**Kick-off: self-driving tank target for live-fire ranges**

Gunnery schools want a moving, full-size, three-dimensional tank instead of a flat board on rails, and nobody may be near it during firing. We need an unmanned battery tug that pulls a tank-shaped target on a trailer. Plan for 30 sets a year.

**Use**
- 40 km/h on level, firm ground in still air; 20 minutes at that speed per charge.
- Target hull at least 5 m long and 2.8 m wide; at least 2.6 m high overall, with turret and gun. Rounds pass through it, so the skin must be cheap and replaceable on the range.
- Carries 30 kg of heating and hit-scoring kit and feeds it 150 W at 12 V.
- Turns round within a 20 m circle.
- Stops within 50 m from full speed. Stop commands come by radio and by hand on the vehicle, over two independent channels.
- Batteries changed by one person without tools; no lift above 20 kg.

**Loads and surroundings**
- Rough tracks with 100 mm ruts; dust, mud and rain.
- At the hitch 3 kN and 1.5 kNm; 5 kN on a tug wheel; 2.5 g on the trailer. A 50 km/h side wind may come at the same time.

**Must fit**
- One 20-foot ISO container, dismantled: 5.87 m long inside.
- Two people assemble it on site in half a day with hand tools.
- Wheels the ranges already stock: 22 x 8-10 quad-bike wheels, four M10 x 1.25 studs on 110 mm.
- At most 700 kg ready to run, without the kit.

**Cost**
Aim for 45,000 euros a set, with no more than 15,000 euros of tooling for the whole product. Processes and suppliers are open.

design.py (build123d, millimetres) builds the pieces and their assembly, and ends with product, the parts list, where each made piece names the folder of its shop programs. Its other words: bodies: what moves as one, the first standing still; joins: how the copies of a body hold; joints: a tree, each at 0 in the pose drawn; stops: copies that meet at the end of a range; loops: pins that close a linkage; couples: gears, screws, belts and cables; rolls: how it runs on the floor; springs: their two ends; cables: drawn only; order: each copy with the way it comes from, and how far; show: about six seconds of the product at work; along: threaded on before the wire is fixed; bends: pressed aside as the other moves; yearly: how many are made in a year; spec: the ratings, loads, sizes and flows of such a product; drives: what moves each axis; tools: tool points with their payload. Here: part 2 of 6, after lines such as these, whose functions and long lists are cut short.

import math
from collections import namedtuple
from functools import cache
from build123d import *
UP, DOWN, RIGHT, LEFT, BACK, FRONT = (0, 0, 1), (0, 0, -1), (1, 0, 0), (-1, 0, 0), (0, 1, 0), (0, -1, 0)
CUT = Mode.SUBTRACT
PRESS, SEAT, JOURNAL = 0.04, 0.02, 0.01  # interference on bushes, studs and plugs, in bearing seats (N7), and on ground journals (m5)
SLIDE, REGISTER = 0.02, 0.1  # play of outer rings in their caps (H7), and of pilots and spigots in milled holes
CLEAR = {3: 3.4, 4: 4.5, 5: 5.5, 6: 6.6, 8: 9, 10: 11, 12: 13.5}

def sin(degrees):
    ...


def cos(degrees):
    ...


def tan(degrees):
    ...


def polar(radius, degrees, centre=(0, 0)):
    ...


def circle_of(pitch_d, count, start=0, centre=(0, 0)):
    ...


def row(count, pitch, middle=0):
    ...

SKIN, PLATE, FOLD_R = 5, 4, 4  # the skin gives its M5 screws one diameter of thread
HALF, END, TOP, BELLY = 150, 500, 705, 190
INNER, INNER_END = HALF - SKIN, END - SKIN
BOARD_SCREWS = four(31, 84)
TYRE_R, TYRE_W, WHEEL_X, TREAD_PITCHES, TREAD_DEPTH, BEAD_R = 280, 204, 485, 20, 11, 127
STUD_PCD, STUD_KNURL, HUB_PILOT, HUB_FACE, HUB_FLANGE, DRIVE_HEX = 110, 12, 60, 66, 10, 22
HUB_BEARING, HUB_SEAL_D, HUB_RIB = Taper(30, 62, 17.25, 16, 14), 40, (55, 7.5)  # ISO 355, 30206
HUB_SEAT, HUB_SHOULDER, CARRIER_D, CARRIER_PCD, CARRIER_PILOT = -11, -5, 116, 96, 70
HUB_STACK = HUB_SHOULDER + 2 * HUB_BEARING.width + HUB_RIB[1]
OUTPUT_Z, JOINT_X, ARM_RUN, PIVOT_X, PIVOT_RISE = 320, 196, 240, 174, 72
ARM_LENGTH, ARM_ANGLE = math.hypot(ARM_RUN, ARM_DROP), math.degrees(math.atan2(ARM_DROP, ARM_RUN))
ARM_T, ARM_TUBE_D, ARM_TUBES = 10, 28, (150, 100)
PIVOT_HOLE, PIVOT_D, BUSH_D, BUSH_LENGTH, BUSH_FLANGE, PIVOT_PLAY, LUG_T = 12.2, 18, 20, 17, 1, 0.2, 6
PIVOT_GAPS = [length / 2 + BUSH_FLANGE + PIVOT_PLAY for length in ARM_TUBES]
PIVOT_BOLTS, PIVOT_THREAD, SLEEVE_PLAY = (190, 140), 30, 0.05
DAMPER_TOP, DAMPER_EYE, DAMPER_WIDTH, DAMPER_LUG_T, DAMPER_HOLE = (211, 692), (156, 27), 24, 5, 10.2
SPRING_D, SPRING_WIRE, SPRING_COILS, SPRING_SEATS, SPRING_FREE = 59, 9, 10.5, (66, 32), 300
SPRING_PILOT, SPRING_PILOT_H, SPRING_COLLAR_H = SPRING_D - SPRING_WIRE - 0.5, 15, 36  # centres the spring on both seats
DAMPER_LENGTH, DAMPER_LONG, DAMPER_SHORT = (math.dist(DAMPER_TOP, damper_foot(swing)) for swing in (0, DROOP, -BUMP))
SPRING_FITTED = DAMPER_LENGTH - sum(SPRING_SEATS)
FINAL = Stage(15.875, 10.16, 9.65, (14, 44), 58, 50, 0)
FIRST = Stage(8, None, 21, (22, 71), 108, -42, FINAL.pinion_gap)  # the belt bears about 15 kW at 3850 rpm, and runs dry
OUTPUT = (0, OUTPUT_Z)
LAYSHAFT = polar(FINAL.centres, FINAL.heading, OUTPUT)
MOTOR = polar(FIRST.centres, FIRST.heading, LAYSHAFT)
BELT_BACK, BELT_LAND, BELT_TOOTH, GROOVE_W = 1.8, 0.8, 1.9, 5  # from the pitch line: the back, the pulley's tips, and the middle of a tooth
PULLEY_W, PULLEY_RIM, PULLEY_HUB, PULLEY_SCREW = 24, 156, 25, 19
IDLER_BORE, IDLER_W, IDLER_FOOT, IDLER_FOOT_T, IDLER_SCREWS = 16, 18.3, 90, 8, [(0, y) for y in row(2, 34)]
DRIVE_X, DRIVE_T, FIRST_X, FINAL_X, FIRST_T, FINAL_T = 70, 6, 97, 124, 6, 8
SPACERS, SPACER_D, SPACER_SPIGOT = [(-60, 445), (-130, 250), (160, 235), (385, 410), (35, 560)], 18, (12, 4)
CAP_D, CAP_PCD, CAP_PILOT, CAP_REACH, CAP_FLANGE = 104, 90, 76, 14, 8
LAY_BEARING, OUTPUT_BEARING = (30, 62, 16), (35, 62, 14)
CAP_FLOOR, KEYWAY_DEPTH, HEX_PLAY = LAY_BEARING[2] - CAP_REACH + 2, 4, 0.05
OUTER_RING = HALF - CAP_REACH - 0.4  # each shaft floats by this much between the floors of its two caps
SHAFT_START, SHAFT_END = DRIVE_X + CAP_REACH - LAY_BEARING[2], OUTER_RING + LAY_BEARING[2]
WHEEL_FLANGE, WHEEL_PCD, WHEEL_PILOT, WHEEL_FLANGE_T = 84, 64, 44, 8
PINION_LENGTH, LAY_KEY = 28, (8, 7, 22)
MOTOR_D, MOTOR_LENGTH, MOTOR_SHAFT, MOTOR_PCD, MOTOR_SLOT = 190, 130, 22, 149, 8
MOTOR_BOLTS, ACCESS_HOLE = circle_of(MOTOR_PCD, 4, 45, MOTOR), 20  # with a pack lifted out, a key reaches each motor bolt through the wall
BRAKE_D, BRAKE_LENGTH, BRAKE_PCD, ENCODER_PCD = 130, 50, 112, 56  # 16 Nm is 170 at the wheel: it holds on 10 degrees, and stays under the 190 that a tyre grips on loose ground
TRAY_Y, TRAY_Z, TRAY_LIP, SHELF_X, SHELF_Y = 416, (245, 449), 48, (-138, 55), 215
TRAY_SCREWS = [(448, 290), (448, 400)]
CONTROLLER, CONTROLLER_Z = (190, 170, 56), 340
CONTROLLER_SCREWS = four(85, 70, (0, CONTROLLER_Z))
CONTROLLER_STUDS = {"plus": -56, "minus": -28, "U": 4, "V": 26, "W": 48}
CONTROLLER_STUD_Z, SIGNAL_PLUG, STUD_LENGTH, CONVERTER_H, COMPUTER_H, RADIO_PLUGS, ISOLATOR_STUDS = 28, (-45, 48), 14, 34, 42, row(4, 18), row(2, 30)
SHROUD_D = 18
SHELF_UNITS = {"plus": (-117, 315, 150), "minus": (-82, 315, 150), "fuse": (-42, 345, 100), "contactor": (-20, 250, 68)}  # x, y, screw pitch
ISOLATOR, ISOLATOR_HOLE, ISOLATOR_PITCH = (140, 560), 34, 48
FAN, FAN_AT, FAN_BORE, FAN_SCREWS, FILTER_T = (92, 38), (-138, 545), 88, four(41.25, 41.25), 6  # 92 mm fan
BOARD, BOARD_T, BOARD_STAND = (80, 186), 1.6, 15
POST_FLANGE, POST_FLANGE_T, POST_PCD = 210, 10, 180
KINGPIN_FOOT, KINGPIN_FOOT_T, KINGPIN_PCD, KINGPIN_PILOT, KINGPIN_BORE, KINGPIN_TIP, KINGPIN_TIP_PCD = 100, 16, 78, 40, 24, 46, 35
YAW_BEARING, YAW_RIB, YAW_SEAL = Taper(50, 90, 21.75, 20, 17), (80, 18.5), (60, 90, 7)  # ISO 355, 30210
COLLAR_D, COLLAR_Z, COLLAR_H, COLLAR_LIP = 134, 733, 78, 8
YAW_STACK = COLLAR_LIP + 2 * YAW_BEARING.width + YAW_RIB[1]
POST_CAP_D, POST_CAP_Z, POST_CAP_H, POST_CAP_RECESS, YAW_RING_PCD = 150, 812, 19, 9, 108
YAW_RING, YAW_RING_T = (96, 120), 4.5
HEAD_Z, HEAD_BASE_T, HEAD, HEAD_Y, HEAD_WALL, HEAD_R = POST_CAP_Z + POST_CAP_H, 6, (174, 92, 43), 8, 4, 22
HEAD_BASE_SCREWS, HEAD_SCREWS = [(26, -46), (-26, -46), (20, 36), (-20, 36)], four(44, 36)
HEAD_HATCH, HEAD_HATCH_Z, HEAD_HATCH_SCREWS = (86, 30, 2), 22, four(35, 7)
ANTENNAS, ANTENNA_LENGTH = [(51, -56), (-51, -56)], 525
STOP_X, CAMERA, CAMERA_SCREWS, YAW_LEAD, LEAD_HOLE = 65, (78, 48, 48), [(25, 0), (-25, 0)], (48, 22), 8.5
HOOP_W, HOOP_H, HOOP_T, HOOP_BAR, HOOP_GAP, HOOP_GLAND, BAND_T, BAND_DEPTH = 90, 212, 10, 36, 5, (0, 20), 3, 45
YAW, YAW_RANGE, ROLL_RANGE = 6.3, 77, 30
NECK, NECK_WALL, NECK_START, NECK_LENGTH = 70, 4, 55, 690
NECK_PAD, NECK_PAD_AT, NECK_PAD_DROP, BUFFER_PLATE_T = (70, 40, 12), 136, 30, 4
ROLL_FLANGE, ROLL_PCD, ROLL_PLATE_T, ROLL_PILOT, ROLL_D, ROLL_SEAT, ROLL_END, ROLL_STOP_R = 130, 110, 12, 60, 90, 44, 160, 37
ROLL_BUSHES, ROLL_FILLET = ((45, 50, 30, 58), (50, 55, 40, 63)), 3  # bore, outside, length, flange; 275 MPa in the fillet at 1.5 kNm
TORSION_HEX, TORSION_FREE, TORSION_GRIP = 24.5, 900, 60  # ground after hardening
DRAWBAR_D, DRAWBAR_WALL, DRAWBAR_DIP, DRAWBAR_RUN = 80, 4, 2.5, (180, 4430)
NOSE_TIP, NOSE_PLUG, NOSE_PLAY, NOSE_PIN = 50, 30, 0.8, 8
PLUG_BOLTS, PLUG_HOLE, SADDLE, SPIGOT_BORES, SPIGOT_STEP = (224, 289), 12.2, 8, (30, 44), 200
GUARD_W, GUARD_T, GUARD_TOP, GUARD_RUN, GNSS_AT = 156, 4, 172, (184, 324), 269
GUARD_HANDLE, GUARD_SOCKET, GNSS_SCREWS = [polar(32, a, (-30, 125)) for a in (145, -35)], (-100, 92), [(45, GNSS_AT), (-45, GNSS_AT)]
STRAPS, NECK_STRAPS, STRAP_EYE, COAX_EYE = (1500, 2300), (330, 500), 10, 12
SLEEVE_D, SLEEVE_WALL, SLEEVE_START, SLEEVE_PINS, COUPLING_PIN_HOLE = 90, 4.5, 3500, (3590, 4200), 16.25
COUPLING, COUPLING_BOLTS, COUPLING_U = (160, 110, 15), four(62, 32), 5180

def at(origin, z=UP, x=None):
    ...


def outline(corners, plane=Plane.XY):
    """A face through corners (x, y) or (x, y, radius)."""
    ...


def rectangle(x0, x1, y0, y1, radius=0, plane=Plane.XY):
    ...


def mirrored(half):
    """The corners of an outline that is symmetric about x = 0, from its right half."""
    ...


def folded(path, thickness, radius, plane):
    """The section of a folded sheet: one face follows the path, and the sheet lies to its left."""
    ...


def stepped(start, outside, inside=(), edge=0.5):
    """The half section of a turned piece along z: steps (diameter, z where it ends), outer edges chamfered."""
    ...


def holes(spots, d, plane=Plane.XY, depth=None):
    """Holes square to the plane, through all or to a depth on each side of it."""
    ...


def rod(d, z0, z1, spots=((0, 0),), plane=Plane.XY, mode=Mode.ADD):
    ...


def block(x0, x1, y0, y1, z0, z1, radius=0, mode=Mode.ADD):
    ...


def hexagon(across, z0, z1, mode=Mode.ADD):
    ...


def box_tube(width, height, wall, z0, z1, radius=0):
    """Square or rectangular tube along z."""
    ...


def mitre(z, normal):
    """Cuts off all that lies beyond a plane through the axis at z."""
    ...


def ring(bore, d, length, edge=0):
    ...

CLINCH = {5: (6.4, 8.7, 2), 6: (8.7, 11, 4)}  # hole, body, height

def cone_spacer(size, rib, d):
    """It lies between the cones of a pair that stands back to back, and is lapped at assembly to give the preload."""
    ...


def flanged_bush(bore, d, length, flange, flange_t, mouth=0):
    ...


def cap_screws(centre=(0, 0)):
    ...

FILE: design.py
def pivot_sleeve(gap):
    """The bolt clamps it between the lugs, and the bushes turn on it with their end play left."""
    with BuildPart() as sleeve:
        revolve(stepped(-gap, [(PIVOT_D - SLEEVE_PLAY, gap)], [(PIVOT_HOLE, gap)], 0))
        chamfer(sleeve.edges().filter_by(GeomType.CIRCLE).group_by(SortBy.RADIUS)[-1], 0.4)
    return sleeve.part


def make_inner_pivot_sleeve():
    return pivot_sleeve(PIVOT_GAPS[0])


def make_outer_pivot_sleeve():
    return pivot_sleeve(PIVOT_GAPS[1])


def make_damper_lug():
    foot = ARM_T / 2 - DAMPER_EYE[1]
    with BuildPart() as lug:
        extrude(outline([(-44, foot), (62, foot), (62, foot + 4), (8, 14, 14), (-12, 14, 14), (-44, foot + 4)]), DAMPER_LUG_T / 2, UP, both=True)
        Hole(DAMPER_HOLE / 2)
    return lug.part


UPRIGHT_PIVOT = PIVOT_X + ARM_RUN - WHEEL_X
CARRIER_SCREWS = circle_of(CARRIER_PCD, 4, 45)


def make_upright():
    """A channel whose web takes the hub carrier; origin in the wheel's middle, z outward."""
    y, web, tip, rise = PIVOT_GAPS[1] + LUG_T, HUB_SEAT - LUG_T - 8, UPRIGHT_PIVOT - 16, PIVOT_RISE + 16
    half = [(64, HUB_SEAT), (64, web), (rise, UPRIGHT_PIVOT + 14, 14), (rise, tip, 15), (PIVOT_RISE - 18, tip, 15), (30, web - 24, 15)]
    with BuildPart() as upright:
        extrude(folded([(y, tip), (y, HUB_SEAT), (-y, HUB_SEAT), (-y, tip)], LUG_T, 8, Plane.XZ), rise, BACK, both=True)
        extrude(outline(mirrored(half), Plane.YZ), y, RIGHT, both=True, mode=Mode.INTERSECT)
        Hole(CARRIER_PILOT / 2)
        holes(CARRIER_SCREWS, CLEAR[10])
        holes([(PIVOT_RISE, UPRIGHT_PIVOT), (-PIVOT_RISE, UPRIGHT_PIVOT)], PIVOT_HOLE, Plane.YZ)
    return upright.part


def damper_eye(z):
    rod(28, 0.2 - DAMPER_WIDTH / 2, DAMPER_WIDTH / 2 - 0.2, [(0, z)], Plane.XZ)
    rod(20, -DAMPER_WIDTH / 2, DAMPER_WIDTH / 2, [(0, z)], Plane.XZ)
    holes([(0, z)], 10.1, Plane.XZ, DAMPER_WIDTH)


DAMPER_D, DAMPER_CAN = 42, 200


def make_damper_body():
    with BuildPart() as body:
        revolve(stepped(8, [(20, 24), (DAMPER_D, DAMPER_CAN)], [(0, 34), (32, DAMPER_CAN - 12), (14.1, DAMPER_CAN)]))
        damper_eye(0)
    return body.part


def make_damper_rod():
    """Its piston ends the droop."""
    piston, seat = DAMPER_CAN - 12 - (DAMPER_LONG - DAMPER_LENGTH), DAMPER_LENGTH - SPRING_SEATS[1]
    with BuildPart() as piece:
        revolve(stepped(piston - 14, [(31.9, piston), (14, seat - SPRING_PILOT_H), (SPRING_PILOT, seat), (70, seat + 4), (20, DAMPER_LENGTH - 8)]))
        damper_eye(DAMPER_LENGTH)
    return piece.part


def make_bump_rubber():
    """Slit, so that it goes onto the rod from the side."""
    end = DAMPER_LENGTH - SPRING_SEATS[1] - SPRING_PILOT_H
    with BuildPart() as rubber:
        revolve(stepped(DAMPER_CAN + DAMPER_LENGTH - DAMPER_SHORT, [(34, end)], [(13.6, end)], 1.5))
        block(0, 20, -6, 6, 0, DAMPER_LENGTH, mode=CUT)
    return rubber.part


def make_spring_collar():
    with BuildPart() as collar:
        revolve(stepped(0, [(72, 10), (SPRING_PILOT, SPRING_COLLAR_H)], [(DAMPER_D, SPRING_COLLAR_H)]))
    return collar.part


def make_damper_spring():
    rise = SPRING_FITTED - SPRING_WIRE
    with BuildPart() as spring:
        with BuildLine():
            coil = Helix(rise / SPRING_COILS, rise, SPRING_D / 2, (0, 0, SPRING_WIRE / 2))
        with BuildSketch(Plane(coil @ 0, z_dir=coil % 0)):
            Circle(SPRING_WIRE / 2)
        sweep(is_frenet=True)
    return spring.part


# ================================================================ hubs and wheels: origin in the wheel's middle, z outward
def make_hub_carrier():
    """The cups go in from both ends, and seat on the rib between them."""
    seat, rib = HUB_BEARING.d - SEAT, HUB_SHOULDER + HUB_BEARING.width
    with BuildPart() as carrier:
        revolve(stepped(HUB_SEAT - 3, [(CARRIER_PILOT - 0.2, HUB_SEAT), (CARRIER_D, HUB_SEAT + 10), (76, 48)], [(seat, rib), (HUB_RIB[0], rib + HUB_RIB[1]), (seat, 48)]))
        holes(CARRIER_SCREWS, 10)
    return carrier.part


def make_hub_cone_spacer():
    return cone_spacer(HUB_BEARING, HUB_RIB, 38)


def make_wheel_hub():
    back, end = HUB_FACE - HUB_FLANGE, HUB_FACE + 4
    with BuildPart() as hub:
        revolve(stepped(HUB_STACK, [(HUB_SEAL_D, back - 5), (50, back), (140, HUB_FACE), (HUB_PILOT, end)], [(DRIVE_HEX + HEX_PLAY, end)]))
        hexagon(DRIVE_HEX + HEX_PLAY, HUB_STACK, end, CUT)
        holes(circle_of(STUD_PCD, 4, 45), STUD_KNURL)  # 4 x 110 quad bike wheel
    return hub.part


def make_wheel_stud():
    with BuildPart() as stud:
        revolve(stepped(-32, [(10, -9), (STUD_KNURL + PRESS, 0), (17, 4)]))
    return stud.part


STUB_END = HUB_FACE + 30


def stub_axle():
    """Seal land, bearing seat, drive hexagon and thread."""
    revolve(stepped(HUB_SEAT - 4, [(HUB_SEAL_D, HUB_SHOULDER), (HUB_BEARING.bore, HUB_STACK - 1), (20, STUB_END)]))
    hexagon(DRIVE_HEX, HUB_STACK - 1, HUB_FACE)


def make_trailer_stub_axle():
    with BuildPart() as axle:
        stub_axle()
    return axle.part


def make_rim():
    """10 x 6.5 inch steel rim with its disc."""
    seat, flange, well = BEAD_R, BEAD_R + 14, BEAD_R - 14
    with BuildPart() as rim:
        revolve(folded([(flange, -83), (seat, -83), (seat, -52), (well, -38), (well, 30), (seat, 52), (seat, 83), (flange, 83)], 2, 3, Plane.XZ))
        revolve(outline([(HUB_PILOT / 2 + 0.1, HUB_FACE), (76, HUB_FACE), (well - 1.5, 22), (well - 1.5, 28), (78, HUB_FACE + 4), (HUB_PILOT / 2 + 0.1, HUB_FACE + 4)], Plane.XZ))
        holes(circle_of(STUD_PCD, 4, 45), CLEAR[10])
        holes(circle_of(186, 8, 22.5), 18, Plane.XY.offset(46), 30)
    return rim.part


TREAD = [  # blocks of half a pitch: radius, lean toward the shoulder, corners (across, along)
    (276.5, 9, [(-64, 28), (-60, 44), (-36, 60), (-13, 41), (-21, 27), (-36, 36), (-50, 17)]),
    (278.6, 3, [(-47, 4), (-38, 16), (7, -15), (5, -39), (-8, -37), (-24, -18)]),
    (269.5, 17, [(-99, -12), (-68, -3), (-52, -17), (-60, -31), (-99, -39)]),
]


def make_tyre():
    half, root = TYRE_W / 2, TYRE_R - TREAD_DEPTH
    casing = [(root, 29), (root - 15, half - 10), (root - 38, half - 1), (190, half + 2, 150), (BEAD_R + 16, 83), (BEAD_R, 83), (BEAD_R, 66)]
    casing += [(BEAD_R + 4, 66), (BEAD_R + 20, 75), (190, half - 5, 140), (root - 25, half - 16, 16), (root - 10, 29)]
    crown = [(0, half + 5), (root - 8, half + 5), (root + 5, 62), (TYRE_R, 26)]
    with BuildPart() as pitch:
        for radius, lean, corners in TREAD:
            across, along = (sum(corner[k] for corner in corners) / len(corners) for k in (0, 1))
            for turn in (0, 180):
                top = Plane(Rot(turn, 0, 0) * Rot(0, 0, math.degrees(along / TYRE_R)) * at((radius, 0, -across), (cos(lean), 0, sin(lean)), BACK))
                extrude(outline([(v - along, across - u) for u, v in corners], top.offset(4)), TREAD_DEPTH + 9, -top.z_dir)
    with BuildPart() as tyre:
        revolve(outline(casing + [(c[0], -c[1], *c[2:]) for c in reversed(casing)], Plane.XZ))
        with PolarLocations(0, TREAD_PITCHES):
            add(pitch.part, clean=False)
        revolve(outline(crown + [(x, -y) for x, y in reversed(crown)], Plane.XZ), mode=Mode.INTERSECT, clean=False)
    return tyre.part


# ================================================================ half shafts: origins in the joints' middles, the outer yoke's in the wheel's middle
def fork(z, way, plane):
    """A yoke about the joint at z, reaching along way to its base; the cross pin lies along the plane's normal."""
    near, far = sorted((z + way * 26, z + way * 34))
    side = plane.z_dir
    for start in (-28, 18):
        extrude(outline([(-13, z - way * 13, 13), (13, z - way * 13, 13), (13, z + way * 34), (-13, z + way * 34)], plane.offset(start)), 10, side)
    extrude(rectangle(-13, 13, near, far, 0, plane), 28, side, both=True)
    rod(42, near, far)
    holes([(0, z)], 16.05, plane, 30)


def make_joint_cross():
    with BuildPart() as cross:
        Box(22, 22, 18)
        for plane in (Plane.XZ, Plane.YZ):
            rod(16, -28, 28, plane=plane)
            rod(18, -17.95, 17.95, plane=plane)
    return cross.part


def make_inner_yoke():
    with BuildPart() as yoke:
        fork(0, -1, Plane.YZ)
        rod(32, -36, -34)
        hexagon(DRIVE_HEX, -88, -36)
    return yoke.part


def make_half_shaft():
    with BuildPart() as shaft:
        fork(0, 1, Plane.XZ)
        rod(26, 34, ARM_LENGTH - 34)
        fork(ARM_LENGTH, -1, Plane.XZ)
    return shaft.part


def make_outer_yoke():
    with BuildPart() as yoke:
        fork(JOINT_X + ARM_RUN - WHEEL_X, 1, Plane.YZ)
        stub_axle()
    return yoke.part


# ================================================================ drives: in the layshaft and the output shaft, z is the distance from the tug's middle
def make_drive_plate():
    with BuildPart() as plate:
        extrude(outline([(-150, 230, 18), (-60, 250, 40), (150, 212, 30), (385, 216, 60), (404, 330, 60), (404, 430, 18), (262, 452, 60), (190, 560, 50), (22, 584, 22), (-92, 450, 30), (-150, 262, 12)]), DRIVE_T, UP)
        holes([OUTPUT, LAYSHAFT], CAP_PILOT)
        holes(cap_screws(OUTPUT) + cap_screws(LAYSHAFT), 5)
        holes(SPACERS, SPACER_SPIGOT[0])
        holes([(135, 340)], 120)
        holes([(10, 455)], 100)
        with BuildSketch():
            with Locations(MOTOR):
                SlotCenterToCenter(MOTOR_SLOT, 60, rotation=FIRST.heading)
            with Locations(*MOTOR_BOLTS):
                SlotCenterToCenter(MOTOR_SLOT, CLEAR[10], rotation=FIRST.heading)
        extrude(amount=DRIVE_T, mode=CUT)
    return plate.part


SPACER_THREAD = 20


def make_drive_spacer():
    """Its spigots enter machined holes, and hold the drive plate's bearing bores in line with the wall's."""
    length, (d, reach) = INNER - DRIVE_X - DRIVE_T, SPACER_SPIGOT
    with BuildPart() as spacer:
        revolve(stepped(-reach, [(d - REGISTER, 0), (SPACER_D, length), (d - REGISTER, length + reach)], [(8, SPACER_THREAD - reach), (6.8, length + reach - SPACER_THREAD), (8, length + reach)], 0))
        chamfer([edge for edge in spacer.edges().filter_by(GeomType.CIRCLE) if edge.radius > 5 and not 0 <= round(edge.arc_center.Z) <= length], 0.5)
    return spacer.part


def make_bearing_cap():
    """Its flange bears on z = 0."""
    floor = LAY_BEARING[2] - CAP_REACH
    with BuildPart() as cap:
        revolve(stepped(-CAP_REACH, [(CAP_PILOT - REGISTER, 0), (CAP_D, CAP_FLANGE)], [(LAY_BEARING[1] + SLIDE, floor), (52, CAP_FLOOR), (0, CAP_FLANGE)]))
        holes(cap_screws(), CLEAR[5])
    return cap.part


def make_output_housing():
    floor = OUTPUT_BEARING[2] - CAP_REACH
    with BuildPart() as housing:
        revolve(stepped(-CAP_REACH, [(CAP_PILOT - REGISTER, 0), (CAP_D, CAP_FLANGE)], [(OUTPUT_BEARING[1] + SLIDE, floor), (52, CAP_FLANGE)]))
        holes(cap_screws(), CLEAR[5])
    return housing.part


PINION_START = FINAL_X + 4.5 - PINION_LENGTH
LAY_KEY_Z = PINION_START + PINION_LENGTH / 2 + 1
WHEEL_SCREWS = circle_of(WHEEL_PCD, 6)


def make_layshaft():
    bore, _, width = LAY_BEARING
    face = FIRST_X - FIRST_T / 2
    with BuildPart() as shaft:
        revolve(stepped(SHAFT_START, [(bore + JOURNAL, SHAFT_START + width), (38, face - WHEEL_FLANGE_T), (WHEEL_FLANGE, face), (WHEEL_PILOT - 0.2, PINION_START), (bore + JOURNAL, SHAFT_END)]))
        holes(WHEEL_SCREWS, 8)
        with BuildSketch(Plane.YZ.offset(bore / 2 - KEYWAY_DEPTH)):
            with Locations((0, LAY_KEY_Z)):
                SlotOverall(LAY_KEY[2], LAY_KEY[0], rotation=90)
        extrude(amount=5, mode=CUT)
    return shaft.part


def make_lay_key():
    with BuildPart() as key:
        with BuildSketch():
            SlotOverall(LAY_KEY[2], LAY_KEY[0])
        extrude(amount=LAY_KEY[1])
    return key.part


def make_pinion_spacer():
    return ring(LAY_BEARING[0] + 0.2, 38, OUTER_RING - PINION_START - PINION_LENGTH, 0.3)


OUTPUT_END, OUTPUT_HEX = JOINT_X - 36, 56


def make_output_shaft():
    bore, _, width = OUTPUT_BEARING
    face = FINAL_X - FINAL_T / 2
    with BuildPart() as shaft:
        revolve(stepped(SHAFT_START, [(bore + JOURNAL, SHAFT_START + width), (42, face - WHEEL_FLANGE_T), (WHEEL_FLANGE, face), (WHEEL_PILOT - 0.2, OUTER_RING), (bore + JOURNAL, OUTPUT_END)], [(26, OUTPUT_END - OUTPUT_HEX), (DRIVE_HEX + HEX_PLAY, OUTPUT_END)]))
        hexagon(DRIVE_HEX + HEX_PLAY, SHAFT_START, OUTPUT_END, CUT)
        holes(WHEEL_SCREWS, 8)
    return shaft.part


def sprocket(stage, teeth, plane=Plane.XY):
    """Roller seats joined by flanks that are swung about the neighbouring seat; a gap lies on +x."""
    step, seat = 360 / teeth, stage.roller / 2 + 0.1
    radius, flank = stage.pitch / (2 * sin(step / 2)), stage.pitch - seat
    chord = 90 + step / 2
    neighbour = polar(radius, step)
    side = [polar(flank, chord + 180 + swing, neighbour) for swing in (0, 11, 22)]
    low = [(x, -y) for x, y in side]
    gap = [Edge.make_three_point_arc(*low[::-1]), Edge.make_three_point_arc(low[0], (radius - seat, 0), side[0]), Edge.make_three_point_arc(*side)]
    tip = Edge.make_line(side[2], Vector(*low[2]).rotate(Axis.Z, step))
    return plane * Face(Wire([edge.rotate(Axis.Z, k * step) for k in range(teeth) for edge in (*gap, tip)]))


def make_final_wheel():
    with BuildPart() as wheel:
        extrude(sprocket(FINAL, FINAL.teeth[1]), FINAL_T / 2, UP, both=True)
        Hole(WHEEL_PILOT / 2)
        holes(WHEEL_SCREWS, CLEAR[8])
        holes(circle_of(142, 6, 30), 46)
    return wheel.part


def keyed_bore(bore, width, depth):
    """With a DIN 6885 keyway on +x."""
    Hole(bore / 2)
    block(0, bore / 2 + depth, -width / 2, width / 2, -PINION_LENGTH, PINION_LENGTH, mode=CUT)


def make_lay_pinion():
    """Finished-bore sprocket: teeth about z = 0, hub toward +z."""
    with BuildPart() as pinion:
        extrude(sprocket(FINAL, FINAL.teeth[0]), 4.5, UP, both=True)
        rod(47, 0, PINION_LENGTH - 4.5)
        keyed_bore(LAY_BEARING[0], LAY_KEY[0], 3.3)
    return pinion.part


def make_final_chain():
    pins = [FINAL.pin(k) for k in range(FINAL.links)]
    plate, inner = 1.5, FINAL.inner / 2
    with BuildPart() as chain:
        for level in (0, 1):
            for side in (1, -1):
                with BuildSketch(Plane.XY.offset(side * (inner + level * plate))):
                    for a, b in zip(pins[level::2], (pins + pins[:1])[level + 1::2]):
                        SlotCenterPoint((Vector(a) + Vector(b)) / 2, b, (0.9 - 0.06 * level) * FINAL.pitch)
                extrude(amount=side * plate)
        rod(FINAL.roller, -inner, inner, pins)
    return chain.part


IDLER_RACE, IDLER_CLIP, IDLER_WALL = 26, (19.5, 15.2, 1), INNER - FINAL_X


def make_idler_sprocket():
    with BuildPart() as idler:
        extrude(sprocket(FINAL, FINAL.teeth[0]), 4.5, UP, both=True)
        rod(40, -6, 6)
        Hole(IDLER_RACE / 2 + 0.02)
    return idler.part


def make_idler_post():
    """Its screws are set from outside, in slots that its foot covers; origin in the idler's middle."""
    seat, half = IDLER_BORE + JOURNAL, IDLER_W / 2
    with BuildPart() as post:
        revolve(stepped(-half - 2.6, [(seat, -half - 1.1), (IDLER_CLIP[1], -half), (seat, half), (22, IDLER_WALL - IDLER_FOOT_T), (IDLER_FOOT, IDLER_WALL)], edge=0.3))
        holes(IDLER_SCREWS, 8)
    return post.part


def belt_grooves(k, width):
    """The grooves of the small or the large pulley; one lies on +x."""
    with BuildSketch() as grooves, PolarLocations(FIRST.radii[k] - BELT_TOOTH + GROOVE_W / 2, FIRST.teeth[k]):
        SlotCenterToCenter(GROOVE_W, GROOVE_W)
    extrude(grooves.sketch, width / 2, UP, both=True, mode=CUT)


def make_lay_pulley():
    half, web, tip = PULLEY_W / 2, FIRST_T / 2, 2 * (FIRST.radii[1] - BELT_LAND)
    with BuildPart() as pulley:
        revolve(stepped(-half, [(tip, half)], [(PULLEY_RIM, -web), (WHEEL_PILOT, web), (PULLEY_RIM, half)]))
        holes(WHEEL_SCREWS, CLEAR[8])
        belt_grooves(1, PULLEY_W)
    return pulley.part


def make_motor_pulley():
    """Finished-bore pulley with flanges: teeth about z = 0, hub toward +z."""
    half = PULLEY_W / 2 - 1
    with BuildPart() as pulley:
        revolve(stepped(-half - 1.5, [(60, -half), (2 * (FIRST.radii[0] - BELT_LAND), half), (60, half + 1.5), (42, PULLEY_HUB)], edge=0))
        belt_grooves(0, 2 * half)
        keyed_bore(MOTOR_SHAFT, 6, 2.8)
        rod(6, 0, 30, [(0, PULLEY_SCREW)], Plane.YZ, CUT)
    return pulley.part


def make_belt():
    def loop(offset):
        (small, large), top, far = (radius + offset for radius in FIRST.radii), 90 - FIRST.tilt, (FIRST.centres, 0)
        arcs = [Edge.make_three_point_arc(*[polar(large, a) for a in (top, 180, -top)]), Edge.make_three_point_arc(*[polar(small, a, far) for a in (-top, 0, top)])]
        return Face(Wire([arcs[0], Edge.make_line(arcs[0] @ 1, arcs[1] @ 0), arcs[1], Edge.make_line(arcs[1] @ 1, arcs[0] @ 0)]))

    with BuildPart() as belt:
        with BuildSketch():
            add(loop(BELT_BACK))
            add(loop(0.02 - BELT_LAND), mode=CUT)
            with Locations(*[FIRST.pin(k, BELT_TOOTH) for k in range(FIRST.links)]):
                Circle(GROOVE_W / 2 - 0.2)
        extrude(amount=FIRST.inner / 2, both=True)
    return belt.part


MOTOR_STUDS = row(3, 22, -44)
MOTOR_TAIL = -MOTOR_LENGTH - BRAKE_LENGTH


def make_motor():
    """Its face is z = 0; the terminals look along -x."""
    with BuildPart() as motor:
        revolve(stepped(-MOTOR_LENGTH, [(MOTOR_D, 0)], [(MOTOR_SHAFT + 0.1, 20 - MOTOR_LENGTH), (112, -20), (MOTOR_SHAFT + 0.1, 0)], 3))
        with PolarLocations(MOTOR_D / 2, 24, 7.5):
            with Locations((0, 0, -14), (0, 0, 18 - MOTOR_LENGTH)):
                Box(12, 9, 18, mode=CUT)
        block(-MOTOR_D / 2 - 6, -80, -18, 18, -80, -8)
        rod(8, -MOTOR_D / 2 - 18, -MOTOR_D / 2, [(0, z) for z in MOTOR_STUDS], Plane.YZ)
        holes(circle_of(MOTOR_PCD, 4, 45), 10, depth=18)
        holes(circle_of(BRAKE_PCD, 3, 90), 6, Plane.XY.offset(-MOTOR_LENGTH), 14)
    return motor.part


def make_motor_rotor():
    with BuildPart() as rotor:
        revolve(stepped(MOTOR_TAIL, [(MOTOR_SHAFT, 20.1 - MOTOR_LENGTH), (110, -20.1), (MOTOR_SHAFT, 52)]))
        block(0, MOTOR_SHAFT / 2 + 2.5, -3, 3, 22, 50)
        block(0, MOTOR_SHAFT / 2 + 2.5, -3, 3, MOTOR_TAIL, -MOTOR_LENGTH - 1)
    return rotor.part


def make_brake():
    with BuildPart() as brake:
        revolve(stepped(MOTOR_TAIL, [(BRAKE_D, -MOTOR_LENGTH)], [(32, -MOTOR_LENGTH - 12.3), (99, -MOTOR_LENGTH)], 2))
        holes(circle_of(BRAKE_PCD, 3, 90), CLEAR[6], Plane.XY.offset(MOTOR_TAIL))
        holes(circle_of(ENCODER_PCD, 2, 90), 4, Plane.XY.offset(MOTOR_TAIL), 10)
    return brake.part


def make_brake_disc():
    with BuildPart() as disc:
        revolve(stepped(-MOTOR_LENGTH - 12.2, [(95, -MOTOR_LENGTH - 0.2)], [(MOTOR_SHAFT, -MOTOR_LENGTH - 0.2)]))
        block(0, MOTOR_SHAFT / 2 + 2.8, -3, 3, MOTOR_TAIL, 0, mode=CUT)
    return disc.part


def make_motor_encoder():
    with BuildPart() as encoder:
        revolve(stepped(MOTOR_TAIL - 14, [(44, MOTOR_TAIL - 4), (66, MOTOR_TAIL)], [(0, MOTOR_TAIL - 5), (30, MOTOR_TAIL)]))
        holes(circle_of(ENCODER_PCD, 2, 90), CLEAR[4], Plane.XY.offset(MOTOR_TAIL))
    return encoder.part


def magnet(d, height):
    with BuildPart() as disc:
        revolve(stepped(0, [(d, height)], edge=0.15))
    return disc.part


def make_set_screw():
    with BuildPart() as screw:
        revolve(stepped(-8, [(6, 0)]))
        hexagon(3, -3, 0, CUT)
    return screw.part


# ================================================================ electrics
def unit_screws(name):
    x, y, pitch = SHELF_UNITS[name]
    return [(x + step, y) if name == "contactor" else (x, y + step) for step in row(2, pitch)]


def make_equipment_tray():
    """Heat spreader for a motor controller, with a shelf over the motor; drawn where the rear one stands."""
    (low, high), face = TRAY_Z, TRAY_Y + PLATE
    bend = high - PLATE - FOLD_R
    with BuildPart() as tray:
        extrude(folded([(-INNER, TRAY_Y + TRAY_LIP), (-INNER, TRAY_Y), (INNER, TRAY_Y), (INNER, TRAY_Y + TRAY_LIP)], PLATE, FOLD_R, Plane.XY.offset(low)), bend - 8 - low, UP)
        extrude(folded([(face, low + 20), (face, high), (SHELF_Y, high)], PLATE, FOLD_R, Plane.YZ.offset(SHELF_X[0] + 4)), SHELF_X[1] - SHELF_X[0] - 4, RIGHT)
        holes(TRAY_SCREWS, CLINCH[6][0], Plane.YZ)
        holes(CONTROLLER_SCREWS, CLINCH[6][0], Plane.XZ.offset(-TRAY_Y), 10)
        holes([spot for name in SHELF_UNITS for spot in unit_screws(name)], CLINCH[5][0], Plane.XY.offset(high), 10)
    return tray.part


def make_motor_controller():
    """Base on z = 0, terminals toward +y."""
    width, height, depth = CONTROLLER
    with BuildPart() as controller:
        block(-width / 2, width / 2, -height / 2, height / 2, 0, 8, 6)
        block(22 - width / 2, width / 2 - 22, 2 - height / 2, height / 2 - 2, 8, depth, 8)
        rod(8, -height / 2 - 10, 4 - height / 2, [(-x, CONTROLLER_STUD_Z) for x in CONTROLLER_STUDS.values()], Plane.XZ)
        block(SIGNAL_PLUG[0] - 15, SIGNAL_PLUG[0] + 15, height / 2 - 4, height / 2 + 8, SIGNAL_PLUG[1] - 6, SIGNAL_PLUG[1] + 6)
        holes([(x, z - CONTROLLER_Z) for x, z in CONTROLLER_SCREWS], CLEAR[6])
    return controller.part


def shelf_unit(pitch, width, length, height, studs=()):
    """A case on two feet along y; each terminal stud on top stands in an insulating shroud."""
    with BuildPart() as unit:
        block(-width / 2, width / 2, -pitch / 2 - 8, pitch / 2 + 8, 0, 6, 4)
        block(-width / 2, width / 2, -length / 2, length / 2, 6, height, 4)
        if studs:
            rod(SHROUD_D, height, height + STUD_LENGTH, [(0, y) for y in studs])
        holes([(0, y) for y in row(2, pitch)], CLEAR[5])
    return unit.part


BAR_STUDS, BAR_H, FUSE_STUDS, FUSE_H, CONTACTOR_STUDS, CONTACTOR_H = row(6, 22), 20, row(2, 62), 24, row(2, 28), 56


def make_bus_bar():
    return shelf_unit(SHELF_UNITS["plus"][2], 28, 130, BAR_H, BAR_STUDS)


def make_main_fuse():
    return shelf_unit(SHELF_UNITS["fuse"][2], 34, 82, FUSE_H, FUSE_STUDS)


def make_contactor():
    return shelf_unit(SHELF_UNITS["contactor"][2], 52, 52, CONTACTOR_H, CONTACTOR_STUDS)


def make_converter():
    return shelf_unit(SHELF_UNITS["plus"][2], 56, 130, CONVERTER_H)


def make_navigation_computer():
    return shelf_unit(SHELF_UNITS["fuse"][2], 84, 82, COMPUTER_H)


def make_isolator():
    """Face on z = 0, key toward +z."""
    with BuildPart() as switch:
        block(-32, 32, -32, 32, -36, 0, 6)
        rod(ISOLATOR_HOLE - 1, 0, 12)
        block(-15, 15, -4, 4, 12, 24, 3)
        rod(SHROUD_D, -50, -36, [(x, 0) for x in ISOLATOR_STUDS])
        holes(circle_of(ISOLATOR_PITCH / cos(45), 4, 45), 5, depth=12)
    return switch.part

def make_fan():
    """Its inlet is on z = 0; frame and impeller are one solid"""
    side, depth = FAN
    with BuildPart() as fan:
        block(-side / 2, side / 2, -side / 2, side / 2, -depth, 0, 6)
        Hole(FAN_BORE / 2)
        rod(38, -depth, -3)
        with Locations((0, 0, 2 - depth)), PolarLocations(FAN_BORE / 3 + 1, 4):
            Box(FAN_BORE / 3 + 1, 4, 4)
        with Locations((0, 0, 2 - depth / 2)), PolarLocations(29, 7):
            Box(25, 22, 1.6, rotation=(50, 0, 0))
        holes(FAN_SCREWS, 4, depth=10)
    return fan.part


def make_fan_filter():
    """A grille whose ribs carry the dust mesh; the mesh is left out"""
    half = FAN[0] / 2 + 2
    with BuildPart() as grille:
        block(-half, half, -half, half, 0, FILTER_T, 8)
        with BuildSketch():
            Circle(FAN_BORE / 2)
            with GridLocations(0, 10, 1, 9):
                Rectangle(FAN_BORE, 2, mode=CUT)
        extrude(amount=FILTER_T, mode=CUT)
        holes(FAN_SCREWS, CLEAR[4])
    return grille.part


def make_control_board():
    with BuildPart() as board:
        block(-BOARD[0] / 2, BOARD[0] / 2, -BOARD[1] / 2, BOARD[1] / 2, 0, BOARD_T)
        holes(BOARD_SCREWS, 4.3)
    return board.part


def make_board_spacer():
    with BuildPart() as spacer:
        hexagon(7, 0, BOARD_STAND)
        Hole(2)
    return spacer.part


def make_radio():
    with BuildPart() as radio:
        block(-BOARD[0] / 2, BOARD[0] / 2, -BOARD[1] / 2, BOARD[1] / 2, 0, 28, 6)
        with Locations(*[(x, 0, 28) for x in row(7, 10)]):
            Box(5, 140, 8, mode=CUT)
        rod(10, -BOARD[1] / 2 - 8, 0, [(x, 18) for x in RADIO_PLUGS], Plane.XZ)
        holes(BOARD_SCREWS, 4, depth=8)
    return radio.part


# ================================================================ hitch post and head
KINGPIN_Z = TOP + POST_FLANGE_T
KINGPIN_LAND, KINGPIN_NUT = COLLAR_Z + COLLAR_LIP - KINGPIN_Z, COLLAR_Z + YAW_STACK - KINGPIN_Z
KINGPIN_TOP, KINGPIN_THREAD, KINGPIN_TAP = POST_CAP_Z + POST_CAP_RECESS + 2 - KINGPIN_Z, 15, 12


def make_post_flange():
    with BuildPart() as flange:
        rod(POST_FLANGE, 0, POST_FLANGE_T)
        Hole(KINGPIN_PILOT / 2)
        holes(circle_of(POST_PCD, 8) + circle_of(KINGPIN_PCD, 8, 22.5), CLEAR[10])
    return flange.part


def make_kingpin():
    seat = YAW_BEARING.bore
    with BuildPart() as kingpin:
        revolve(stepped(-8, [(KINGPIN_PILOT - 0.25, 0), (KINGPIN_FOOT, KINGPIN_FOOT_T), (YAW_SEAL[0], KINGPIN_LAND), (seat, KINGPIN_NUT - 3.15), (seat - 2.3, KINGPIN_NUT), (seat, KINGPIN_NUT + KINGPIN_THREAD), (KINGPIN_TIP, KINGPIN_TOP)], [(KINGPIN_BORE, KINGPIN_TOP)]))
        holes(circle_of(KINGPIN_PCD, 8, 22.5), 10)
        holes(circle_of(KINGPIN_TIP_PCD, 4, 45), 5, Plane.XY.offset(KINGPIN_TOP), KINGPIN_TAP)
    return kingpin.part


def make_yaw_collar():
    """The cups go in from both ends, and seat on the rib between them."""
    seat, rib = YAW_BEARING.d - SEAT, COLLAR_LIP + YAW_BEARING.width
    with BuildPart() as collar:
        revolve(stepped(0, [(COLLAR_D, COLLAR_H)], [(seat, rib), (YAW_RIB[0], rib + YAW_RIB[1]), (seat, COLLAR_H)], 0.8))
        holes(circle_of(YAW_RING_PCD, 3, 30), 3, Plane.XY.offset(COLLAR_H), 7)
    return collar.part


def make_yaw_cone_spacer():
    return cone_spacer(YAW_BEARING, YAW_RIB, 58)


def make_yaw_lock_nut():
    with BuildPart() as piece:
        revolve(stepped(0, [(62, 2), (70, 14)], [(YAW_BEARING.bore, 14)], 0))
        with PolarLocations(35, 4):
            Box(5, 6, 30, mode=CUT)
    return piece.part


def make_yaw_ring():
    """Either ring of the bearingless angle encoder."""
    with BuildPart() as piece:
        revolve(stepped(0, [(YAW_RING[1], YAW_RING_T)], [(YAW_RING[0], YAW_RING_T)], 0))
        with Locations(*[(x, y, YAW_RING_T) for x, y in circle_of(YAW_RING_PCD, 3, 30)]):
            CounterSinkHole(CLEAR[3] / 2, 3.36, counter_sink_angle=90)
    return piece.part


def make_yaw_v_ring():
    """It grips the encoder's rotor, and its lip runs under the cap."""
    r, lip = YAW_RING[1] / 2 - 0.6, POST_CAP_Z + POST_CAP_RECESS - COLLAR_Z - COLLAR_H + 0.6
    with BuildPart() as seal:
        revolve(outline([(r, 0), (r + 6.5, 0), (r + 6.5, 4), (r + 3, 5), (r + 7.5, lip - 0.8), (r + 6.5, lip), (r + 1, 5.2), (r, 4.4)], Plane.XZ))
    return seal.part


def make_post_cap():
    with BuildPart() as cap:
        revolve(stepped(0, [(POST_CAP_D, POST_CAP_H)], [(COLLAR_D + 4, POST_CAP_RECESS), (KINGPIN_TIP + 0.2, POST_CAP_RECESS + 2), (KINGPIN_BORE, POST_CAP_H)], 0.8))
        holes(circle_of(KINGPIN_TIP_PCD, 4, 45), CLEAR[5])
        holes(HEAD_BASE_SCREWS, 8)
        holes([(x, -y) for x, y in circle_of(YAW_RING_PCD, 3, 30)], 3)
        holes([YAW_LEAD], LEAD_HOLE)
    return cap.part


HEAD_X, HEAD_FRONT, HEAD_REAR = HEAD[0] / 2, HEAD_Y - HEAD[1] / 2, HEAD_Y + HEAD[1] / 2
HOOP_BACK = HEAD_REAR + HOOP_GAP + HOOP_T
HEAD_WINDOW, HEAD_BOSS, HEAD_SINK, HEAD_DRILLED = (52, 16), 6.5, 3, 12
HEAD_COAX, CAMERA_LEAD, STOP_HOLES = [(59, 10), (-59, 10)], 10, [(STOP_X, 0), (-STOP_X, 0)]


def make_head_base():
    with BuildPart() as base:
        extrude(outline(mirrored([(64, -70, 10), (64, HEAD_FRONT), (HEAD_X, HEAD_FRONT, HEAD_R), (HEAD_X, HEAD_REAR, HEAD_R), (HOOP_W / 2 + 6, HEAD_REAR), (HOOP_W / 2 + 6, HOOP_BACK + 6, 5)])), HEAD_BASE_T, UP)
        Hole(24)
        holes([YAW_LEAD], LEAD_HOLE)
        holes(HEAD_BASE_SCREWS, CLEAR[8])
        holes([(x, HEAD_Y + y) for x, y in HEAD_SCREWS], 5)
        holes(ANTENNAS, 6)
    return base.part


def head_pocket():
    x, y, (boss, rise) = HEAD_X - HEAD_WALL, HEAD[1] / 2 - HEAD_WALL, HEAD_SCREWS[0]
    quarter = [(boss - HEAD_BOSS, y, 7.5), (boss - HEAD_BOSS, rise - HEAD_BOSS, 5), (boss + HEAD_BOSS, rise - HEAD_BOSS, 5), (boss + HEAD_BOSS, y, 7.5), (x, y, HEAD_R - HEAD_WALL)]
    return outline(mirrored(quarter + [(a, -b, r) for a, b, r in reversed(quarter)]))


def head_window(plane=Plane.XY):
    width, height = HEAD_WINDOW
    return rectangle(-width / 2, width / 2, HEAD_HATCH_Z - height / 2, HEAD_HATCH_Z + height / 2, 6, plane)


def make_head():
    width, depth, height = HEAD
    front, rear = Plane.XZ.offset(depth / 2), Plane.XZ.offset(-depth / 2)
    with BuildPart() as head:
        block(-width / 2, width / 2, -depth / 2, depth / 2, 0, height, HEAD_R)
        extrude(head_pocket(), height - HEAD_WALL, UP, mode=CUT)
        extrude(head_window(front), HEAD_WALL, BACK, mode=CUT)
        holes(HEAD_SCREWS, CLEAR[5])
        holes(HEAD_SCREWS, 10, Plane.XY.offset(height), HEAD_SINK)
        holes(STOP_HOLES, 22)
        holes(CAMERA_SCREWS, CLEAR[4])
        Hole(CAMERA_LEAD / 2)
        holes([(x, HEAD_HATCH_Z + z) for x, z in HEAD_HATCH_SCREWS], 4, front, HEAD_DRILLED)
        holes(HEAD_COAX, LEAD_HOLE, front, HEAD_DRILLED)
        holes([HOOP_GLAND], 16, rear, HEAD_DRILLED)
        holes(HEAD_COAX[:1], LEAD_HOLE, rear, HEAD_DRILLED)
    return head.part


def make_head_hatch():
    width, height, thickness = HEAD_HATCH
    with BuildPart() as hatch:
        block(-width / 2, width / 2, -height / 2, height / 2, 0, thickness, 4)
        holes(HEAD_HATCH_SCREWS, CLEAR[4])
    return hatch.part


def make_guard_hoop():
    """It fends branches off the camera and the stop buttons."""
    with BuildPart() as hoop:
        block(-HOOP_W / 2, HOOP_W / 2, 0, HOOP_H, 0, HOOP_T)
        block(HOOP_T - HOOP_W / 2, HOOP_W / 2 - HOOP_T, 72, HOOP_H - HOOP_BAR, 0, HOOP_T, 4, CUT)
        block(-16, 16, -HOOP_BAR, HOOP_GLAND[1] + 16, 0, HOOP_T, 12, CUT)
    return hoop.part


def make_hoop_band():
    half = HOOP_W / 2
    with BuildPart() as band:
        extrude(folded([(half, 0), (half, BAND_DEPTH), (-half, BAND_DEPTH), (-half, 0)], BAND_T, FOLD_R, Plane.XY), HOOP_BAR, DOWN)
    return band.part


def make_gland():
    with BuildPart() as gland:
        revolve(outline([(0, -8), (8, -8), (8, 0), (7.6, 0), (7.6, 5.5), (10.6, 5.5), (10.6, 19), (7.6, 25), (0, 25)], Plane.XZ))
        hexagon(19, 0, 3.5)
        Hole(5)
    return gland.part


def make_antenna():
    with BuildPart() as antenna:
        revolve(outline([(0, -HEAD_BASE_T), (3, -HEAD_BASE_T), (3, 0), (8, 0), (8, 24), (6, 30), (5.5, 300), (4, ANTENNA_LENGTH, 3), (0, ANTENNA_LENGTH)], Plane.XZ))
    return antenna.part


def make_stop_switch():
    with BuildPart() as switch:
        revolve(stepped(-32, [(20, -12), (22, 0), (44, 8)], [(0, -4), (14.1, 8)]))
    return switch.part


def make_stop_button():
    with BuildPart() as button:
        revolve(outline([(0, 0), (7, 0), (7, 12), (15, 12), (17, 44, 7), (0, 46)], Plane.XZ))
    return button.part


def make_camera():
    width, depth, height = CAMERA
    with BuildPart() as camera:
        extrude(rectangle(-width / 2, width / 2, 0, height, 5, Plane.XZ), depth / 2, BACK, both=True)
        extrude(rectangle(10 - width / 2, width / 2 - 16, 6, height - 6, 2, Plane.XZ.offset(depth / 2)), 8, BACK, mode=CUT)
        rod(20, 0, depth / 2 - 2, [(-3, height / 2)], Plane.XZ)
        holes(CAMERA_SCREWS, 4, depth=6)
    return camera.part


def make_neck():
    """Along z from the post's axis, y up; coped to the collar, and mitred to the drawbar's slope."""
    with BuildPart() as neck:
        box_tube(NECK, NECK, NECK_WALL, NECK_START, NECK_LENGTH + 10)
        mitre(NECK_LENGTH, (0, -sin(DRAWBAR_DIP), cos(DRAWBAR_DIP)))
        holes([(0, 0)], COLLAR_D, Plane.XZ)
    return neck.part


def buffer_layer(thickness):
    with BuildPart() as layer:
        block(-NECK_PAD[0] / 2, NECK_PAD[0] / 2, -NECK_PAD[1] / 2, NECK_PAD[1] / 2, 0, thickness, 3)
    return layer.part


def make_yaw_buffer():
    return buffer_layer(NECK_PAD[2])


def make_buffer_plate():
    """One backs the rubber; the other meets the lifting ear's edge, and spreads its blow over all of the rubber."""
    return buffer_layer(BUFFER_PLATE_T)


# ================================================================ drawbar: z runs back along it, y is up
ROLL_SCREWS, ROLL_PINS = circle_of(ROLL_PCD, 4), circle_of(2 * ROLL_STOP_R, 3, 90)
ROLL_FRONT, ROLL_COLLAR, ROLL_THREAD, ROLL_SLOT, ROLL_STEP = ROLL_SEAT - 2.2, ROLL_END + 2, (40, 19), (8.4, 9), 76
ROLL_WASHER_T, ROLL_NUT_D, ROLL_NUT_H, NECK_BOSS, GREASE_AT = 5, 58, 12, (54, 10), 100
TORSION_START = ROLL_PLATE_T + NECK_BOSS[1] - TORSION_GRIP
ANCHOR_AT, ANCHOR_BOLTS, ANCHOR_LENGTH, ANCHOR_BORE = TORSION_START + TORSION_GRIP + TORSION_FREE, (75, 110), 125, 50
TORSION_END, PLUG_D = ANCHOR_AT + ANCHOR_BOLTS[0] + 18, DRAWBAR_D - 2 * DRAWBAR_WALL - 0.4


def make_neck_plate():
    """Its pilot centres the roll housing, and its hexagon holds the torsion bar's front end."""
    end = TORSION_START + TORSION_GRIP
    with BuildPart() as plate:
        revolve(stepped(TORSION_START, [(NECK_BOSS[0], 0), (ROLL_FLANGE, ROLL_PLATE_T), (ROLL_PILOT - 0.1, end)], [(TORSION_HEX + HEX_PLAY, end)]))
        hexagon(TORSION_HEX + HEX_PLAY, TORSION_START, end, CUT)
        holes(ROLL_SCREWS, 10)
    return plate.part


def make_torsion_bar():
    """The anchor's first bolt passes through its tail, behind the length that bears the torque."""
    with BuildPart() as bar:
        hexagon(TORSION_HEX, TORSION_START, TORSION_END)
        holes([(0, ANCHOR_AT + ANCHOR_BOLTS[0])], CLEAR[12], Plane.XZ)
    return bar.part


def make_torsion_anchor():
    with BuildPart() as anchor:
        revolve(stepped(0, [(PLUG_D, ANCHOR_LENGTH)], [(TORSION_HEX + HEX_PLAY, ANCHOR_LENGTH)], 1))
        rod(ANCHOR_BORE, TORSION_GRIP, ANCHOR_LENGTH, mode=CUT)
        hexagon(TORSION_HEX + HEX_PLAY, 0, TORSION_GRIP, CUT)
        holes([(0, z) for z in ANCHOR_BOLTS], PLUG_HOLE, Plane.XZ)
    return anchor.part


def roll_stop_slots():
    """The arcs that the stop pins run in."""
    swing = ROLL_RANGE - math.degrees((ROLL_SLOT[0] - 8) / 2 / ROLL_STOP_R)
    return [Edge.make_circle(ROLL_STOP_R, start_angle=middle - swing, end_angle=middle + swing) for middle in (90, 210, 330)]


def make_roll_housing():
    with BuildPart() as housing:
        revolve(stepped(ROLL_PLATE_T, [(ROLL_FLANGE, ROLL_PLATE_T + 12), (ROLL_D, ROLL_END)], [(ROLL_PILOT, ROLL_SEAT), (ROLL_BUSHES[0][1], ROLL_STEP), (ROLL_BUSHES[1][1], ROLL_END)]))
        holes(ROLL_SCREWS, CLEAR[10])
        holes([(0, GREASE_AT)], 8, Plane.YZ.offset(-ROLL_D / 2), ROLL_D / 2)
        with BuildSketch(Plane.XY.offset(ROLL_END)):
            for arc in roll_stop_slots():
                SlotArc(arc, ROLL_SLOT[0])
        extrude(amount=-ROLL_SLOT[1], mode=CUT)
    return housing.part


def make_grease_cup():
    """It feeds the room between the two bushes."""
    with BuildPart() as cup:
        revolve(outline([(0, -10), (4, -10), (4, 0), (7, 0), (7, 18), (12, 18, 2), (12, 50, 6), (0, 50)], Plane.XZ))
    return cup.part


def roll_bush(bore, d, length, flange):
    """Wrapped, so that its bore turns into the flange in a radius."""
    return flanged_bush(bore, d + PRESS, length, flange, 2, ROLL_FILLET + 0.2)


def make_roll_spigot():
    """Hollow for the torsion bar; its rear journal meets the collar in a fillet."""
    tip, end, thread = ROLL_FRONT - ROLL_THREAD[1], GUARD_RUN[1], ROLL_THREAD[0]
    front, rear = (bush[0] - 0.05 for bush in ROLL_BUSHES)
    with BuildPart() as spigot:
        revolve(stepped(tip, [(thread, ROLL_FRONT - 3.15), (thread - 2.3, ROLL_FRONT), (front, ROLL_STEP + 4), (rear, ROLL_COLLAR), (ROLL_D - 2, DRAWBAR_RUN[0]), (PLUG_D, end)], [(SPIGOT_BORES[0], end)]))
        rod(SPIGOT_BORES[1], SPIGOT_STEP, end, mode=CUT)
        fillet(spigot.edges().filter_by(GeomType.CIRCLE).filter_by_position(Axis.Z, ROLL_COLLAR - 0.1, ROLL_COLLAR + 0.1).sort_by(SortBy.RADIUS)[0], ROLL_FILLET)
        holes([(0, z) for z in PLUG_BOLTS], 12, Plane.XZ)
        holes(ROLL_PINS, 8, Plane.XY.offset(ROLL_COLLAR), 13)
    return spigot.part


def make_roll_washer():
    return ring(ROLL_THREAD[0] + 0.3, ROLL_NUT_D, ROLL_WASHER_T, 0.3)


def make_roll_nut():
    with BuildPart() as piece:
        revolve(stepped(0, [(ROLL_NUT_D - 8, 2), (ROLL_NUT_D, ROLL_NUT_H)], [(ROLL_THREAD[0], ROLL_NUT_H)], 0))
        with PolarLocations(ROLL_NUT_D / 2, 4):
            Box(5, 6, 30, mode=CUT)
    return piece.part


def make_stop_pin():
    with BuildPart() as pin:
        revolve(stepped(0, [(8 + SEAT, 20)], edge=0.8))
    return pin.part


def make_drawbar():
    with BuildPart() as bar:
        revolve(stepped(DRAWBAR_RUN[0], [(DRAWBAR_D, DRAWBAR_RUN[1])], [(DRAWBAR_D - 2 * DRAWBAR_WALL, DRAWBAR_RUN[1])], 0))
        holes([(0, z) for z in (*PLUG_BOLTS, *(ANCHOR_AT + z for z in ANCHOR_BOLTS))], PLUG_HOLE, Plane.XZ)
        holes([(0, z) for z in SLEEVE_PINS], COUPLING_PIN_HOLE, Plane.YZ)
        holes([(0, DRAWBAR_RUN[1] - NOSE_PLUG / 2)], NOSE_PIN, Plane.YZ)
    return bar.part


def make_drawbar_nose():
    """It finds the sleeve from 15 mm aside, and meets the coupling plate when the pin holes are in line."""
    tip, plug = NOSE_TIP / 2, DRAWBAR_D / 2 - DRAWBAR_WALL - NOSE_PLAY / 2
    length = SLEEVE_END - DRAWBAR_RUN[1] - tip * tan(DRAWBAR_DIP)
    with BuildPart() as nose:
        revolve(outline([(0, -NOSE_PLUG), (plug - 1, -NOSE_PLUG), (plug, 2 - NOSE_PLUG), (plug, 0), (DRAWBAR_D / 2, 0), (DRAWBAR_D / 2, 10), (tip, length), (0, length)], Plane.XZ))
        holes([(0, -NOSE_PLUG / 2)], NOSE_PIN, Plane.YZ)
    return nose.part


def make_nose_pin():
    """Slotted, and drawn wider than its drilled holes."""
    with BuildPart() as pin:
        revolve(stepped(0, [(NOSE_PIN + 0.2, DRAWBAR_D)], [(NOSE_PIN - 2.8, DRAWBAR_D)], 0))
        block(0, NOSE_PIN, -0.5, 0.5, 0, DRAWBAR_D, mode=CUT)
    return pin.part


def make_saddle_washer():
    with BuildPart() as saddle:
        rod(30, DRAWBAR_D / 2 - 4, DRAWBAR_D / 2 + SADDLE)
        holes([(0, 0)], DRAWBAR_D, Plane.YZ)
        Hole(6.25, DRAWBAR_D)
    return saddle.part


def make_antenna_guard():
    (near, far), foot = GUARD_RUN, DRAWBAR_D / 2 + SADDLE
    x, y = GUARD_SOCKET
    with BuildPart() as guard:
        extrude(folded([(foot, far), (foot, near), (GUARD_TOP, near), (GUARD_TOP, GNSS_AT + 12)], GUARD_T, GUARD_T, Plane.YZ), GUARD_W / 2, RIGHT, both=True)
        block(x - 22, 0, y - 22, y + 22, near, near + GUARD_T, 10)
        holes([(0, z) for z in PLUG_BOLTS], CLEAR[12], Plane.XZ.offset(-foot), 10)
        holes(GNSS_SCREWS, CLEAR[5], Plane.XZ.offset(-GUARD_TOP), 10)
        holes(GUARD_HANDLE, CLEAR[5])
        holes([GUARD_SOCKET], 20)
    return guard.part


def make_gnss_antenna():
    with BuildPart() as antenna:
        block(-80, 80, -55, 55, 0, 26, 22)
        fillet(antenna.edges().group_by(Axis.Z)[-1], 14)
        holes([(x, 0) for x, _ in GNSS_SCREWS], 5, depth=10)
    return antenna.part


def make_grab_handle():
    with BuildPart() as handle:
        with BuildLine(Plane.XZ):
            FilletPolyline((-32, 0), (-32, 32), (32, 32), (32, 0), radius=12)
        with BuildSketch():
            with Locations((-32, 0)):
                Circle(5)
        sweep()
        holes([(32, 0), (-32, 0)], 5, depth=10)
    return handle.part


def make_breakaway_socket():
    with BuildPart() as socket:
        revolve(stepped(-14, [(20, 0), (34, 14), (28, 40)], edge=1.5))
    return socket.part


def make_socket_nut():
    with BuildPart() as piece:
        hexagon(26, 0, 6)
        Hole(10)
    return piece.part


def make_cable_strap():
    with BuildPart() as strap:
        revolve(stepped(-20, [(DRAWBAR_D + 4, 20)], [(DRAWBAR_D, 20)], 0))
        block(-DRAWBAR_D / 2 - 2 * STRAP_EYE, -DRAWBAR_D / 2, -STRAP_EYE, STRAP_EYE, -20, 20, 8)
        holes([(-DRAWBAR_D / 2 - STRAP_EYE, 0)], 8.4)
    return strap.part


def make_neck_strap():
    with BuildPart() as strap:
        block(-NECK / 2 - 2, NECK / 2 + 2, -NECK / 2 - 2, NECK / 2 + 2, -10, 10, 1.5 * NECK_WALL + 2)
        block(-STRAP_EYE - COAX_EYE, STRAP_EYE, NECK / 2, NECK / 2 + 2 * STRAP_EYE, -10, 10, 8)
        block(-NECK / 2, NECK / 2, -NECK / 2, NECK / 2, -10, 10, 1.5 * NECK_WALL, CUT)
        holes([(0, NECK / 2 + STRAP_EYE)], 8.4)
        holes([(-COAX_EYE, NECK / 2 + STRAP_EYE)], 5.4)
    return strap.part


def make_target_socket():
    """Ahead of the pinned joint; a target that has the optional heating plugs in here."""
    with BuildPart() as socket:
        revolve(stepped(15, [(DRAWBAR_D + 4, 55)], [(DRAWBAR_D, 55)], 0))
        rod(2 * STRAP_EYE - 1, 0, 70, [(-DRAWBAR_D / 2 - STRAP_EYE, 0)])
    return socket.part


SLEEVE_END = (COUPLING_U - NECK_LENGTH) / cos(DRAWBAR_DIP)
